# Low-profile PCIe x16 to dual MCIO x8 adapter card

## Who needs it and why
Server builders want four U.2 NVMe drives on one x16 slot. Their hosts can already split the slot into four x4 links. They need a card that brings those links out to two MCIO x8 ports, each feeding two drives through a split cable.

## Must fit
- PCIe 5.0 x16 slot and low-profile bay, to PCIe CEM: board 1.57 ± 0.13 mm thick and at most 167.65 mm long. Parts stand at most 14.47 mm in front and 2.67 mm behind. Key to bracket's outer face is 59.05 ± 0.25 mm.
- 74-contact cables to SFF-TA-1016.
- From 10 mm behind the bracket inwards, an air duct closes off everything over 45 mm above the finger edge.
- Slots are 20.32 mm apart. The one facing the components stays empty for cables.

## Targets
- 32 GT/s on every lane, 85 ohm pairs, at most 3 dB lost at 16 GHz between slot and port.
- A 100 MHz reference clock for each drive; the slot supplies one.
- At most 0.5 W, with no fan.
- A traffic lamp for each drive, readable with the lid and air duct off, with any standard cable.
- Survives a 40 N tug on a cable, square to the port.
- At least 200 mm² open to exhaust air at the rear.
- At most 30 g, as cards ship fitted in servers.
- Finishes that neither rust nor shed conductive particles in server-room air.
- Fitted and removed with the power off, using one screwdriver.

## Business
- 20,000 cards a year.
- Factory cost under US$30.
- We are a mid-sized electronics maker with our own assembly lines, test bay and small workshop. Regular suppliers cover machining, moulding, casting, sheet metal, plating, circuit boards, cables, fasteners and catalogue components.

## Not in this release
Full-height bays and hot-plugging.

## Design

## What the brief comes down to

Sixteen lanes are 32 differential pairs, all crossing the card at 32 GT/s. The slot fixes the bottom edge, the bay fixes the bracket's outline, and the duct limits height. Four things remain open: whether to amplify the signals, where the ports go, how much board to use, and how the bracket holds it.

The worst mechanical load is the 40 N tug, which tries to lift a port off the board and tip the card out of its slot.

## Choices weighed

| Choice | Taken | Rejected, and why |
|---|---|---|
| Signal path | Plain copper | Redrivers: 32 channels at roughly 0.1 W is 3.2 W against 0.5 W allowed, plus four or more chips against the cost aim |
| Port direction | Square to the board, into the empty slot | Facing up at the top edge: with that edge at 32 mm, only 13 mm remains under the duct for plug, finger and cable bend, and lowering it takes room from the pairs' routes |
| | | Facing the far end: even up to the duct that edge is 45 − 12.75 = 32.25 mm high, which holds one 25.7 mm port but not two |
| Outline | Trimmed strip with a taller head | Filling 167.65 x 45 mm: about 19 g of board and 33 g in all, before copper |
| Layers | Six | Four: clocks and supply would have to cut the ground planes under the data pairs |

The next card's back face is 2 x 20.32 − 1.57 = 39.1 mm from our front face. Taking off its 2.67 mm of rear parts and our 9 mm port leaves about 27 mm for the plug and cable bend.

## Keeping 32 pairs short

The ports stand over their own lanes. Lanes 0 to 7 leave the fingers around 78 mm from the board's bracket end, and lanes 8 to 15 around 112 mm. The ports sit at 75 and 115 mm, with their slots 22.25 mm above the finger edge. Their shells are 40 − 25.7 = 14.3 mm apart.

From the finger tops at 5.6 mm to the farthest pad toe at 25.55 mm is a 20 mm rise. Routes can therefore stay under 40 mm. At about 0.04 dB/mm on low-loss laminate that is 1.6 dB, before the ports' own loss.

Pairs from the host run on the front and pairs to it on the back, each over unbroken ground. Every data via joins the two outer layers, so it leaves no stub and needs no back-drilling. The two middle layers carry clocks, lamps, 3.3 V, reset and wake.

## One clock in, four out

A bought clock buffer, between the bracket and the first port, makes four copies of the slot's clock. With the lamps it draws about 90 mA at 3.3 V, or 0.3 W. The server's passing air is enough.

## The board's edge and its tall end

The tab is 84.3 mm long, with 82 fingers a side at 1.0 mm. Its 1.9 mm key notch lies 57.15 mm from the board's end. Both faces are bevelled at 20 degrees over 1.3 mm, leaving a tip about 0.62 mm thick to spread the slot's contacts. An 8 mm blocking tab ahead of the fingers keeps the card out of old PCI slots.

The strip's top is at 31.9 mm. The upper bracket screw, at 30.15 mm, would leave only 0.4 mm of board above its hole there. The first 15 mm of the board therefore rises to 37.4 mm and reaches down to 4.5 mm, which backs both screws fully.

## Holding the board square

The bracket is one piece of 0.86 mm steel. A rail folded along its rear edge lies behind the board and carries two ears, so no separate angle pieces are needed.

Plain sheet would give an M2.5 screw 0.86 / 0.45 = 1.9 threads. Extruded collars raise that to 1.46 / 0.45 = 3.2. A 4 mm screw passes through the 1.57 mm board and nominally ends 2.43 mm behind it, inside the 2.67 mm limit; a 5 mm screw would not. But ISO 7045 lets a 4 mm screw measure 4.24 mm, which ends 2.80 mm behind the thinnest board, 1.44 mm. The screws must therefore be ordered at no more than 4.1 mm long.

The screws are 20 mm apart in 2.7 mm holes. Their play lets the bracket turn 0.2 / 20 rad, or 0.57 degrees, which moves the top flange about 0.5 mm. A gauge holds it square while the screws are tightened.

## Where a tugged cable ends up

The latch pulls 4.4 mm from the port's middle, outside solder legs at −3.3 and +2.7 mm. Each latch-side leg takes 40 x 7.7 / 6.0 / 2 = 26 N. Over 1.7 x 1.57 = 2.67 mm² of solder that is 9.6 MPa; lead-free solder shears at 25 MPa or more. A port held only by its surface pads would put this load on the pads' bond to the laminate, so I choose one with through-board legs.

The latch pulls 22.25 + 4.4 = 26.65 mm above the finger edge. If the card tips about that edge, the upper screw takes 40 x 26.65 / 30.15 = 35 N. With the load spread over 12.4 mm of the rail's fold, 5.5 mm away, the steel sees 35 x 5.5 / 1.53 = 126 MPa. Soft steel yields at 140 MPa or more.

## Making it at 20,000 a year

| Piece | Material | Process | What it asks of the shape |
|---|---|---|---|
| Board | Low-loss FR4-class laminate, hard gold fingers | Etch, laminate, drill, plate, mask, rout, bevel | Round inside corners; panel rails for the conveyor |
| Bracket | DC01 steel, nickel plated | Progressive die, tumble, plate | One thickness, one bend radius, reliefs beside the folds |
| Two ports | LCP housing, phosphor bronze contacts, stainless shell | Bought on reels | Peg holes and plated slots |
| Two screws | Plated steel, ISO 7045 M2.5 x 4 | Bought | Access from the component side |
| Buffer, lamps, passives | Catalogue parts | Bought on reels | All on one face, so one reflow pass |

Laser cutting and a press brake would avoid the die. But every bracket has three folds and two threads, and each dollar of handling saved is worth $20,000 a year. Nickel resists rust, keeps the bracket conductive against the chassis and avoids the whiskers that zinc can grow.

## Order of assembly

1. Print paste and place the small parts.
2. Set both ports on their pegs, reflow and inspect.
3. Part the board from its panel.
4. Lay it on the bracket's ears, square it in the gauge and drive both screws from the component side.
5. Test with four drives.

## Check against the brief

- **Board size:** length met at 144.8 mm; thickness is nominally 1.57 mm, its tolerance to be tested.
- **Part heights:** met in front, at 9 mm. Missed behind: 2.43 mm nominal, but up to 2.80 mm until the screws' length is capped as above.
- **Key to bracket:** 59.05 mm nominal; the tolerance is to be tested in the gauge.
- **Cable ports:** 74 contacts each; mating is to be tested.
- **Duct:** met; the board reaches 37.4 mm.
- **Cable room:** 27 mm over the port; to be tested with the chosen cable.
- **32 GT/s, 85 ohms, 3 dB:** to be tested. I expect under 2 dB, but the ports' launch needs their maker's data.
- **Four clocks:** provided; to be tested. The buffer's pin table must be checked against its data sheet before boards are ordered.
- **Power:** estimated at 0.3 W; to be tested.
- **Lamps:** missed for some cables. They use a contact that not every cable wires to the drive's activity pin. With those cables the drives work and the lamps stay dark. Before the board is released, the buyer must either accept lamps that need a cable with this contact wired, or have a lamp driver on the slot's management bus worked out, at the price of a chip and software in every host. The model does not yet have a lamp driver or a connection to that bus. How well they show from above is to be tested.
- **40 N tug:** to be tested. The solder joints hold by the sum above. The rail's fold stays below yield by only a tenth, on an assumed spread of load, so it isn't settled. The fold, the latch, the port's other parts, the board's twist and the bracket's slotted plate must be worked out before release.
- **Exhaust:** met; ten vents of 24 mm² give 240 mm².
- **Mass:** not yet shown; board 12 g before copper, bracket 10 to 11 g, ports 3.4 g and screws under 1 g, about 26 g against 30 g. Each of the six copper layers can add 1 g if full and 0.035 mm thick, so their weight must be added up before the layers are fixed.
- **Finish:** to be tested.
- **Service:** met; unplug the cables, undo one chassis screw, then pull by the board's top edge.
- **Cost:** not costed; suppliers' prices and our assembly time must be totalled against US$30 before the die is ordered. Plain copper, one-sided assembly, no back-drilling, the trimmed board and the one-piece bracket serve it.

I accept one more limit: the slot's management bus is not connected, because drives that share an address would need a bus switch. The host reads drive health over PCIe; a management controller cannot reach the drives by that bus.

design.py (build123d, millimetres) builds the pieces and their assembly, and ends with product, the parts list, where each made piece names the folder of its shop programs. Its other words: bodies: what moves as one, the first standing still; joins: how the copies of a body hold; order: each copy with the way it comes from, and how far; show: about six seconds of the product at work; stands: false if it is held, hung or bolted down; mounted: what a wall, door or bench holds; part_of: the larger machine; yearly: how many are made in a year; spec: the ratings, loads, sizes and flows of such a product; tools: tool points with their payload.

FILE: design.py
"""Low-profile PCIe x16 card with two vertical MCIO x8 ports."""
from build123d import *


# Board: x from the bracket end, y up from the finger edge
BOARD_L, BOARD_T = 144.8, 1.57
STRIP_TOP, HEAD_TOP, HEAD_L = 31.9, 37.4, 15
EDGE_R, INSIDE_R = 0.4, 0.8
SCREW_X, SCREW_YS, RING_D = 5.15, (10.15, 30.15), 7.6
SCREW_HOLE = 2.7  # close fit to ISO 273, which squares the bracket
# Finger edge to PCIe CEM, x16
KEY_X, KEY_W, KEY_H = 57.15, 1.9, 8.4
TAB_FROM, TAB_TO, TAB_CHAMFER = KEY_X - 12.15, KEY_X + 72.15, 0.5
FOOT_Y, SHOULDER_Y = 4.5, 12.75
BLOCKER_W, BLOCKER_GAP = 8, 3.65  # the tab that keeps the card out of a PCI slot
BEVEL_ANGLE, BEVEL_DEPTH = 20, 1.3
FINGERS, SHORT_GROUP, FINGER_PITCH, FINGER_W, FINGER_TOP = 82, 11, 1, 0.6, 5.6
GROUND_TIP, SIGNAL_TIP, PRESENCE_TIP = 1.9, 2.5, 3.5
TIP_VIA_Y = 2.1  # a ground via between each two fingers

CHIP_X, CHIP_Y, CHIP_H = 53, 22.5, 0.9
COLUMN_OUT, ROW_OUT = 5.4, 5  # from the chip's middle to the parts round it
LED_X, LED_Y, LED_PITCH, LED_RESISTOR_X = 39.5, 24.9, 1.5, 43
INLET_Y, BULKS, BULK_X, BULK_PITCH, SMALLS, SMALL_X, SMALL_PITCH = 11.2, 4, 47, 2, 7, 54.6, 1
PULL_UP_Y, PULL_UP_PITCH = 29, 1.1
FIDUCIAL_IN = 2.5
MASK = "#3d4858"

# MCIO x8 receptacle to SFF-TA-1016: origin on the board under the slot's middle, latch toward +y
PORT_XS, PORT_Y = (75, 115), 22.25
PINS, PIN_PITCH = 37, 0.6
HOUSING_L, HOUSING_W, HOUSING_H, STANDOFF = 25.2, 4.6, 6.9, 0.3
SLOT_L, SLOT_W, SLOT_LEAD = 23, 1.8, 0.2
SLOT_DEPTH = 5
RECESS_L, RECESS_DEPTH, RECESS_RAMP = 12.4, 0.35, 20  # room for the plug's latch
PEG_X, PEG_D, PEG_HOLE, PEG_L = 11.9, 0.9, 1, 1
CONTACT_W, CONTACT_T, CONTACT_R, TAIL_Y, ROOT_Y = 0.28, 0.15, 0.3, 3, 1.6
CONTACT_PATH = [(TAIL_Y, 0), (ROOT_Y, 0), (ROOT_Y, 2.2), (0.55, 5), (1.1, 6.1)]  # tail, root, beam and tip
PAD_Y, PAD_W, PAD_L, LEG_PAD = 2.35, 0.35, 1.9, 1.4  # land pattern
SHELL_T, SHELL_R, SHELL_H, SEAM_W = 0.25, 0.6, 7, 0.06
TAIL_ROOM = 0.8  # under the shell's front wall
SHROUD_FROM, SHROUD_TO, SHROUD_LOW, SHROUD_H = 1.7, 4.4, 3.2, 9
WINDOW_X, WINDOW_Z, WINDOW_W, WINDOW_H = 2.6, 7.2, 2, 1.2
RIM_NOTCH_X, RIM_NOTCH_W, RIM_NOTCH_DEPTH = 5.7, 2, 0.3
END_WINDOW_Y, END_WINDOW_Z, END_WINDOW_W, END_WINDOW_H = 2.3, 5.4, 1.7, 0.8
BACK_TAB_L, BACK_TAB_ANGLE = 1.3, 35  # bent in from each end window, behind the housing
LANCE_Y, LANCE_Z, LANCE_W, LANCE_H, GROOVE_W = 0.6, 3.8, 0.8, 0.5, 1.4  # holds the shell on the housing
BEADS = [(0, 5, 23.2), (-8.4, 6.9, 6.4), (8.4, 6.9, 6.4)]  # x, z, length
BEAD_W, BEAD_H = 0.7, 0.15
LEG_X, LEG_YS, LEG_W, FOOT_H = (HOUSING_L + SHELL_T) / 2, (-3.3, 2.7), 0.6, 1.2
LEG_SLOT_W, LEG_SLOT_L, LEG_L = 0.5, 1, 1.9  # plated slots, which leave little for the solder to fill

# Bracket to PCIe CEM, low profile: x across from its middle, y up from the tongue's tip, z in from the outer face
SHEET_T, BEND_R = 0.86, 0.7
BRACKET_H, BRACKET_W = 79.2, 18.42
KEY_TO_FACE, FOOT_TO_FLANGE, EDGE_TO_SEAT = 59.05, 63.58, 17.15
TONGUE_W, TONGUE_H = 10.19, 7.74
FLANGE_L, FLANGE_W, FLANGE_R = 11.84, 17.2, 2.5
FLANGE_OVERHANG, OVERHANG_FROM = 3.17, 1.3
NOTCH_W, NOTCH_OUT, NOTCH_R = 4.42, 6.35, 2.1  # for the chassis screw, which stands over the front edge
LIP_FROM, LIP_TO, LIP_H, RAIL_H = 21.5, 71.5, 2.7, 3.8
RELIEF_W, RELIEF_R, CORNER_R, SMALL_R = 1.6, 0.7, 1.1, 0.5
VENTS, VENT_FIRST, VENT_PITCH, VENT_L, VENT_W, VENT_ANGLE = 10, 17.2, 6, 9.2, 2.2, 30  # their middles
EAR_W, EAR_H, COLLAR_H = 7.95, 11, 0.6  # ears behind the board, extruded and roll-tapped for three threads

# Screw to ISO 7045
THREAD_D, THREAD_PITCH, SCREW_L, SCREW_POINT = 2.5, 0.45, 4, 0.3
SCREW_HEAD_D, SCREW_HEAD_H, SCREW_HEAD_R = 5, 2.1, 1.1
CROSS_L, CROSS_W, CROSS_DEPTH = 2.8, 0.6, 1.5

FACE_X = KEY_X - KEY_TO_FACE
FINGER_Z = BRACKET_H - FOOT_TO_FLANGE - FOOT_Y
SEAT_X = EDGE_TO_SEAT - BRACKET_W / 2  # the rail's face on the board; the lip mirrors it
FOLD_X, FOLD_Y, FOLD_Z = SEAT_X - BEND_R, BRACKET_H - BEND_R, SHEET_T + BEND_R  # where the bends begin and end
FLANGE_FRONT = -BRACKET_W / 2 - FLANGE_OVERHANG
FLANGE_REAR = FLANGE_FRONT + FLANGE_W
EARS = [(FINGER_Z + y, SCREW_X - FACE_X) for y in SCREW_YS]
VENT_YS = [VENT_FIRST + i * VENT_PITCH for i in range(VENTS)]
RAIL_FROM = EARS[0][0] - EAR_W / 2

# The bracket's flat faces by their corners (u, v, radius); the plate's edges run from the tongue upward
TAPER_TOP = TONGUE_H + (BRACKET_W - TONGUE_W) / 2
RELIEF_X = FOLD_X - RELIEF_W / 2
PLATE_FOOT = [(TONGUE_W / 2, 0, CORNER_R), (TONGUE_W / 2, TONGUE_H, CORNER_R), (BRACKET_W / 2, TAPER_TOP, CORNER_R)]


def relief(side, y, away):
    """The notch beside a fold that ends at y."""
    far = y + away * RELIEF_W
    return [(side * BRACKET_W / 2, far, SMALL_R), (side * RELIEF_X, far, RELIEF_R), (side * RELIEF_X, y, RELIEF_R)]


BELOW_RAIL = PLATE_FOOT + relief(1, RAIL_FROM, -1)
BELOW_LIP = [(-x, y, r) for x, y, r in PLATE_FOOT] + relief(-1, LIP_FROM, -1)
ABOVE_LIP = relief(-1, LIP_TO, 1)[::-1]
PLATE_REAR = BELOW_RAIL + [(FOLD_X, RAIL_FROM, 0), (FOLD_X, FOLD_Y, 0)]
PLATE_FRONT = BELOW_LIP + [(-FOLD_X, LIP_FROM, 0), (-FOLD_X, LIP_TO, 0)] + ABOVE_LIP + [(-BRACKET_W / 2, FOLD_Y, 0)]
LIP = [(LIP_FROM, FOLD_Z, 0), (LIP_FROM, LIP_H, CORNER_R), (LIP_TO, LIP_H, CORNER_R), (LIP_TO, FOLD_Z, 0)]
LOWER_EAR, UPPER_EAR = ([(y - EAR_W / 2, RAIL_H, SMALL_R), (y - EAR_W / 2, EAR_H, CORNER_R),
                         (y + EAR_W / 2, EAR_H, CORNER_R), (y + EAR_W / 2, RAIL_H, SMALL_R)] for y, _ in EARS)
RAIL = [(RAIL_FROM, FOLD_Z, 0), *LOWER_EAR[1:], *UPPER_EAR, (FOLD_Y, RAIL_H, CORNER_R), (FOLD_Y, FOLD_Z, 0)]
NOTCH_END, NOTCH_FROM, NOTCH_TO = (NOTCH_W - BRACKET_W) / 2, NOTCH_OUT - NOTCH_W / 2, NOTCH_OUT + NOTCH_W / 2
FLANGE = [(-BRACKET_W / 2, BEND_R, 0), (-BRACKET_W / 2, OVERHANG_FROM, SMALL_R), (FLANGE_FRONT, OVERHANG_FROM, CORNER_R),
          (FLANGE_FRONT, NOTCH_FROM, SMALL_R), (NOTCH_END, NOTCH_FROM, NOTCH_R),
          (NOTCH_END, NOTCH_TO, NOTCH_R), (FLANGE_FRONT, NOTCH_TO, SMALL_R),
          (FLANGE_FRONT, FLANGE_L, FLANGE_R), (FLANGE_REAR, FLANGE_L, CORNER_R), (FLANGE_REAR, BEND_R, 0)]


def rounded(corners):
    """A flat shape from its corners and their radii."""
    with BuildSketch() as shape:
        Polygon(*[c[:2] for c in corners], align=None)
        for u, v, radius in corners:
            if radius:
                fillet(shape.vertices().sort_by_distance((u, v, 0))[0], radius)
    return shape.sketch


def board_outline():
    blocker_to = TAB_FROM - BLOCKER_GAP
    blocker_from = blocker_to - BLOCKER_W
    with BuildSketch() as outline:
        add(rounded([
            (0, FOOT_Y, EDGE_R), (HEAD_L, FOOT_Y, EDGE_R), (HEAD_L, SHOULDER_Y, INSIDE_R),
            (blocker_from, SHOULDER_Y, INSIDE_R), (blocker_from, FOOT_Y, EDGE_R), (TAB_FROM, FOOT_Y, 0),
            (TAB_FROM, 0, 0), (TAB_TO, 0, 0), (TAB_TO, SHOULDER_Y, INSIDE_R), (BOARD_L, SHOULDER_Y, EDGE_R),
            (BOARD_L, STRIP_TOP, EDGE_R), (HEAD_L, STRIP_TOP, INSIDE_R), (HEAD_L, HEAD_TOP, EDGE_R), (0, HEAD_TOP, EDGE_R)]))
        for x, width, height in ((KEY_X, KEY_W, KEY_H), (TAB_FROM - BLOCKER_GAP / 2, BLOCKER_GAP, SHOULDER_Y)):
            with Locations((x, 0)):
                SlotOverall(2 * height, width, rotation=90, mode=Mode.SUBTRACT)
        fillet(outline.vertices().sort_by_distance((blocker_to, FOOT_Y, 0))[0], EDGE_R)
        chamfer(outline.vertices().group_by(Axis.Y)[0], TAB_CHAMFER)
    return outline.sketch


def make_board():
    with BuildPart() as board:
        extrude(board_outline(), BOARD_T, dir=(0, 0, 1))
        with Locations([(SCREW_X, y) for y in SCREW_YS]):
            Hole(SCREW_HOLE / 2)
        with Locations([(x, PORT_Y) for x in PORT_XS]):
            with GridLocations(2 * PEG_X, 0, 2, 1):
                Hole(PEG_HOLE / 2)
        with BuildSketch():
            with Locations([(x + side * LEG_X, PORT_Y + y) for x in PORT_XS for side in (-1, 1) for y in LEG_YS]):
                SlotOverall(LEG_SLOT_L, LEG_SLOT_W, rotation=90)
        extrude(amount=BOARD_T, mode=Mode.SUBTRACT)
        with BuildSketch(Plane.YZ):  # lead-in bevel on both faces
            with Locations((BEVEL_DEPTH, 0)):
                Rectangle(2 * BEVEL_DEPTH, BOARD_T, rotation=-BEVEL_ANGLE, align=(Align.MAX, Align.MAX))
            mirror(about=Plane.XZ.offset(-BOARD_T / 2))
        extrude(amount=BOARD_L, mode=Mode.SUBTRACT)
    return board.part


def make_bracket():
    with BuildPart() as bracket:
        with BuildSketch():  # plate
            add(rounded(PLATE_REAR + PLATE_FRONT[::-1]))
            with Locations([(0, y) for y in VENT_YS]):
                SlotCenterToCenter(VENT_L, VENT_W, rotation=VENT_ANGLE, mode=Mode.SUBTRACT)
        extrude(amount=SHEET_T)
        for side, corners in ((1, RAIL), (-1, LIP)):  # folded edges
            start, end = corners[0][0], corners[-1][0]
            with BuildSketch(Plane.YZ.offset(side * FOLD_X)):
                with Locations((start, 0)):
                    Rectangle(end - start, SHEET_T, align=Align.MIN)
            revolve(axis=Axis((side * FOLD_X, 0, FOLD_Z), (0, -side, 0)), revolution_arc=90)
            with BuildSketch(Plane.YZ.offset(side * SEAT_X)):
                add(rounded(corners))
            extrude(amount=SHEET_T, dir=(side, 0, 0))
        with BuildSketch(Plane.XZ.offset(-FOLD_Y)):  # top flange
            with Locations((-BRACKET_W / 2, 0)):
                Rectangle(FLANGE_REAR + BRACKET_W / 2, SHEET_T, align=Align.MIN)
        revolve(axis=Axis((0, FOLD_Y, -BEND_R), (-1, 0, 0)), revolution_arc=90)
        with BuildSketch(Plane((0, BRACKET_H, 0), x_dir=(1, 0, 0), z_dir=(0, 1, 0))):
            add(rounded(FLANGE))
        extrude(amount=SHEET_T, dir=(0, 1, 0))
        with Locations(Plane.YZ.offset(SEAT_X)), Locations(EARS):  # tapped collars
            Cylinder((THREAD_D + SHEET_T) / 2, SHEET_T + COLLAR_H, align=(Align.CENTER, Align.CENTER, Align.MIN))
            Cylinder(THREAD_D / 2, 2 * (SHEET_T + COLLAR_H), mode=Mode.SUBTRACT)
    return bracket.part


def make_housing():
    with BuildPart() as housing:
        with BuildSketch():
            RectangleRounded(HOUSING_L, HOUSING_W, SHELL_R - SHELL_T)
            with Locations((0, HOUSING_W / 2)):
                Trapezoid(RECESS_L, RECESS_DEPTH, RECESS_RAMP, rotation=180, align=(Align.CENTER, Align.MIN), mode=Mode.SUBTRACT)
        extrude(amount=HOUSING_H)
        Box(PINS * PIN_PITCH, HOUSING_W, 2 * STANDOFF, mode=Mode.SUBTRACT)  # room for the tails
        with Locations((0, 0, HOUSING_H)):
            Box(SLOT_L, SLOT_W, 2 * SLOT_DEPTH, mode=Mode.SUBTRACT)
        chamfer(housing.faces().sort_by(Axis.Z)[-1].inner_wires()[0].edges(), SLOT_LEAD)
        with Locations((0, LANCE_Y, HOUSING_H)), GridLocations(HOUSING_L, 0, 2, 1):  # grooves for the shell's lances
            Box(2 * SHELL_T, GROOVE_W, 2 * (HOUSING_H - LANCE_Z), mode=Mode.SUBTRACT)
        with BuildSketch():  # a channel for each facing pair of contacts
            with GridLocations(PIN_PITCH, 0, PINS, 1):
                Rectangle(CONTACT_W, 2 * (ROOT_Y + CONTACT_T))
        extrude(amount=HOUSING_H - 2 * SLOT_LEAD, mode=Mode.SUBTRACT)
        with BuildSketch():
            with GridLocations(2 * PEG_X, 0, 2, 1):
                Circle(PEG_D / 2)
        extrude(amount=-PEG_L)
    return housing.part


def make_contacts():
    with BuildPart() as contact:
        with BuildSketch(Plane.YZ):
            with BuildLine():
                FilletPolyline(*CONTACT_PATH, radius=CONTACT_R)
                offset(amount=CONTACT_T, side=Side.RIGHT)
            make_face()
        extrude(amount=CONTACT_W / 2, both=True)
    with BuildPart() as rows:
        with GridLocations(PIN_PITCH, 0, PINS, 1), PolarLocations(0, 2):
            add(contact.part)
    return rows.part


def make_shell():
    front, length = -HOUSING_W / 2 - SHELL_T, HOUSING_L + 2 * SHELL_T
    latch_wall = Plane.XZ.offset(-SHROUD_TO)
    with BuildPart() as shell:
        with BuildSketch(Plane.XY.offset(STANDOFF)):
            with Locations((0, (front + SHROUD_TO) / 2)):
                RectangleRounded(length, SHROUD_TO - front, SHELL_R)
                RectangleRounded(HOUSING_L, SHROUD_TO - front - 2 * SHELL_T, SHELL_R - SHELL_T, mode=Mode.SUBTRACT)
            with Locations((0, front)):
                Rectangle(SEAM_W, HOUSING_W, mode=Mode.SUBTRACT)
        extrude(amount=SHROUD_H - STANDOFF)
        with Locations((0, front, 0)):
            Box(SLOT_L, HOUSING_W, 2 * TAIL_ROOM, mode=Mode.SUBTRACT)
        with BuildSketch(Plane.YZ):  # the latch shroud stands higher and overhangs the tails
            with Locations((SHROUD_FROM, SHELL_H)):
                Rectangle(HOUSING_W, SHROUD_H, align=(Align.MAX, Align.MIN))
            with Locations((TAIL_Y, SHROUD_LOW)):
                Rectangle(HOUSING_W, SHROUD_LOW, align=(Align.MIN, Align.MAX))
            with Locations((END_WINDOW_Y, END_WINDOW_Z)):
                Rectangle(END_WINDOW_W, END_WINDOW_H)
            with Locations((LANCE_Y, LANCE_Z)):
                Rectangle(LANCE_W, LANCE_H, align=(Align.CENTER, Align.MIN))
        extrude(amount=length, both=True, mode=Mode.SUBTRACT)
        with Locations((0, LANCE_Y, LANCE_Z + LANCE_H)), GridLocations(HOUSING_L, 0, 2, 1):
            Box(SHELL_T, LANCE_W, 2 * LANCE_H)
        with BuildSketch(Plane.XY.offset(END_WINDOW_Z)):
            with Locations((length / 2, END_WINDOW_Y + END_WINDOW_W / 2)):
                Rectangle(BACK_TAB_L, SHELL_T, rotation=BACK_TAB_ANGLE, align=(Align.MAX, Align.MIN))
            mirror(about=Plane.YZ)
        extrude(amount=END_WINDOW_H / 2, both=True)
        with BuildSketch(latch_wall):
            with Locations((0, WINDOW_Z)), GridLocations(2 * WINDOW_X, 0, 2, 1):
                Rectangle(WINDOW_W, WINDOW_H)
            with Locations((0, SHROUD_H)), GridLocations(2 * RIM_NOTCH_X, 0, 2, 1):
                SlotOverall(RIM_NOTCH_W, 2 * RIM_NOTCH_DEPTH)
        extrude(amount=SHELL_T, mode=Mode.SUBTRACT)
        with BuildSketch(latch_wall):
            for x, z, bead in BEADS:
                with Locations((x, z)):
                    SlotOverall(bead, BEAD_W)
        extrude(amount=-BEAD_H, taper=45)
        with BuildSketch(Plane.YZ.offset(-LEG_X), Plane.YZ.offset(LEG_X)):  # feet and solder legs
            with Locations((LEG_YS[0] - LEG_W / 2, 0)):
                Rectangle(LEG_YS[1] - LEG_YS[0] + LEG_W, FOOT_H, align=Align.MIN)
            with Locations([(y, 0) for y in LEG_YS]):
                SlotOverall(2 * LEG_L, LEG_W, rotation=90)
        extrude(amount=SHELL_T / 2, both=True)
    return shell.part


def make_screw():
    with BuildPart() as screw:
        Cylinder(SCREW_HEAD_D / 2, SCREW_HEAD_H, align=(Align.CENTER, Align.CENTER, Align.MIN))
        fillet(screw.edges().sort_by(Axis.Z)[-1], SCREW_HEAD_R)
        Cylinder(THREAD_D / 2, SCREW_L, align=(Align.CENTER, Align.CENTER, Align.MAX))
        chamfer(screw.edges().sort_by(Axis.Z)[0], SCREW_POINT)
        with BuildSketch(Plane.XZ, Plane.YZ):  # cross recess
            with Locations((0, SCREW_HEAD_H)):
                Trapezoid(CROSS_L, CROSS_DEPTH, 60, rotation=180, align=(Align.CENTER, Align.MIN))
        extrude(amount=CROSS_W / 2, both=True, mode=Mode.SUBTRACT)
    return screw.part


if __name__ == "__main__":
    card = Location(Plane((0, BOARD_T, FINGER_Z), x_dir=(1, 0, 0), z_dir=(0, -1, 0)))
    ports = [card * Pos(x, PORT_Y, BOARD_T) for x in PORT_XS]
    housing, contacts, shell, screw = make_housing(), make_contacts(), make_shell(), make_screw()
    assembly = Compound(children=[
        Location(Plane.YZ) * Pos(BOARD_T - SEAT_X, 0, FACE_X) * make_bracket(),  # Bracket-1
        card * make_board(),  # Board-1
        *[port * housing for port in ports],  # MCIO housing
        *[port * contacts for port in ports],  # MCIO contacts
        *[port * shell for port in ports],  # MCIO shell
        *[card * Pos(SCREW_X, y, BOARD_T) * screw for y in SCREW_YS],  # Screw
    ])

MCIO = "MCIO x8 receptacle, 74 contacts, vertical, surface mount, SFF-TA-1016"
PORT_PARTS = ("MCIO housing", "MCIO contacts", "MCIO shell")
product = {
    "name": "PCIe x16 to dual MCIO x8 adapter card",
    "yearly": 20000,
    "pieces": {
        "Bracket": {"folder": "bracket", "material": "steel DC01", "finish": "nickel",
                    "threads": [{"male": False, "d": THREAD_D, "pitch": THREAD_PITCH, "from": [SEAT_X, y, z],
                                 "to": [SEAT_X + SHEET_T + COLLAR_H, y, z]} for y, z in EARS]},
        "Board": {"folder": "board", "material": "FR4", "finish": f"{MASK} plastic"},  # low-loss laminate under solder mask
        # One bought unit in three materials; the cores moulded round its contacts count as housing
        "MCIO housing": {"bought": MCIO, "material": "LCP", "finish": "black plastic", "grams": 0.7},
        "MCIO contacts": {"bought": MCIO, "material": "phosphor bronze", "finish": "gold", "grams": 0.2},
        "MCIO shell": {"bought": MCIO, "material": "stainless steel 304", "finish": "stainless steel", "grams": 0.8},
        "Screw": {"bought": f"ISO7045 M{THREAD_D}x{SCREW_L}", "finish": "nickel"},
    },
    "bodies": {"card": ["Bracket-1", "Board-1"]},
    "joins": [[f"{part}-{n}", "Board-1", "solder"] for n in (1, 2) for part in PORT_PARTS[1:]],
    "order": [
        {"group": "populated board", "steps": [
            {"put": ["Board-1"]},
            *[{"put": [f"{part}-{n}" for part in PORT_PARTS], "from": [0, -1, 0], "travel": 15} for n in (1, 2)]]},
        {"put": ["Bracket-1"]},
        {"put": ["@populated board"], "path": [[0, -2, 0], [20, 0, 0]]},
        {"put": ["Screw-1", "Screw-2"], "from": [0, -1, 0], "travel": 15},
    ],
    "show": [{"light": i % 2 == 1, "seconds": t} for i, t in enumerate((0.8, 0.6, 0.3, 0.4, 0.3, 1.2, 0.3, 0.4, 0.3, 1.4))],
    "stands": False,
    "mounted": ["Bracket-1"],
    "part_of": "server",
    "spec": {
        "mates": [["Board-1", "PCIe card"], ["Bracket-1", "PCIe bracket"], ["MCIO housing-1", "MCIO x8 SFF-TA-1016"]],
        "swap": {"pull": [0, 0, 1], "grip": "Board-1", "tools": True},  # power off, cables and the host's screw out
        "air": {"in": [1, 0, 0], "watts": 0.3, "rise": 15},
        "volts": 3.3, "watts": 0.3, "grams": 26,
    },
}
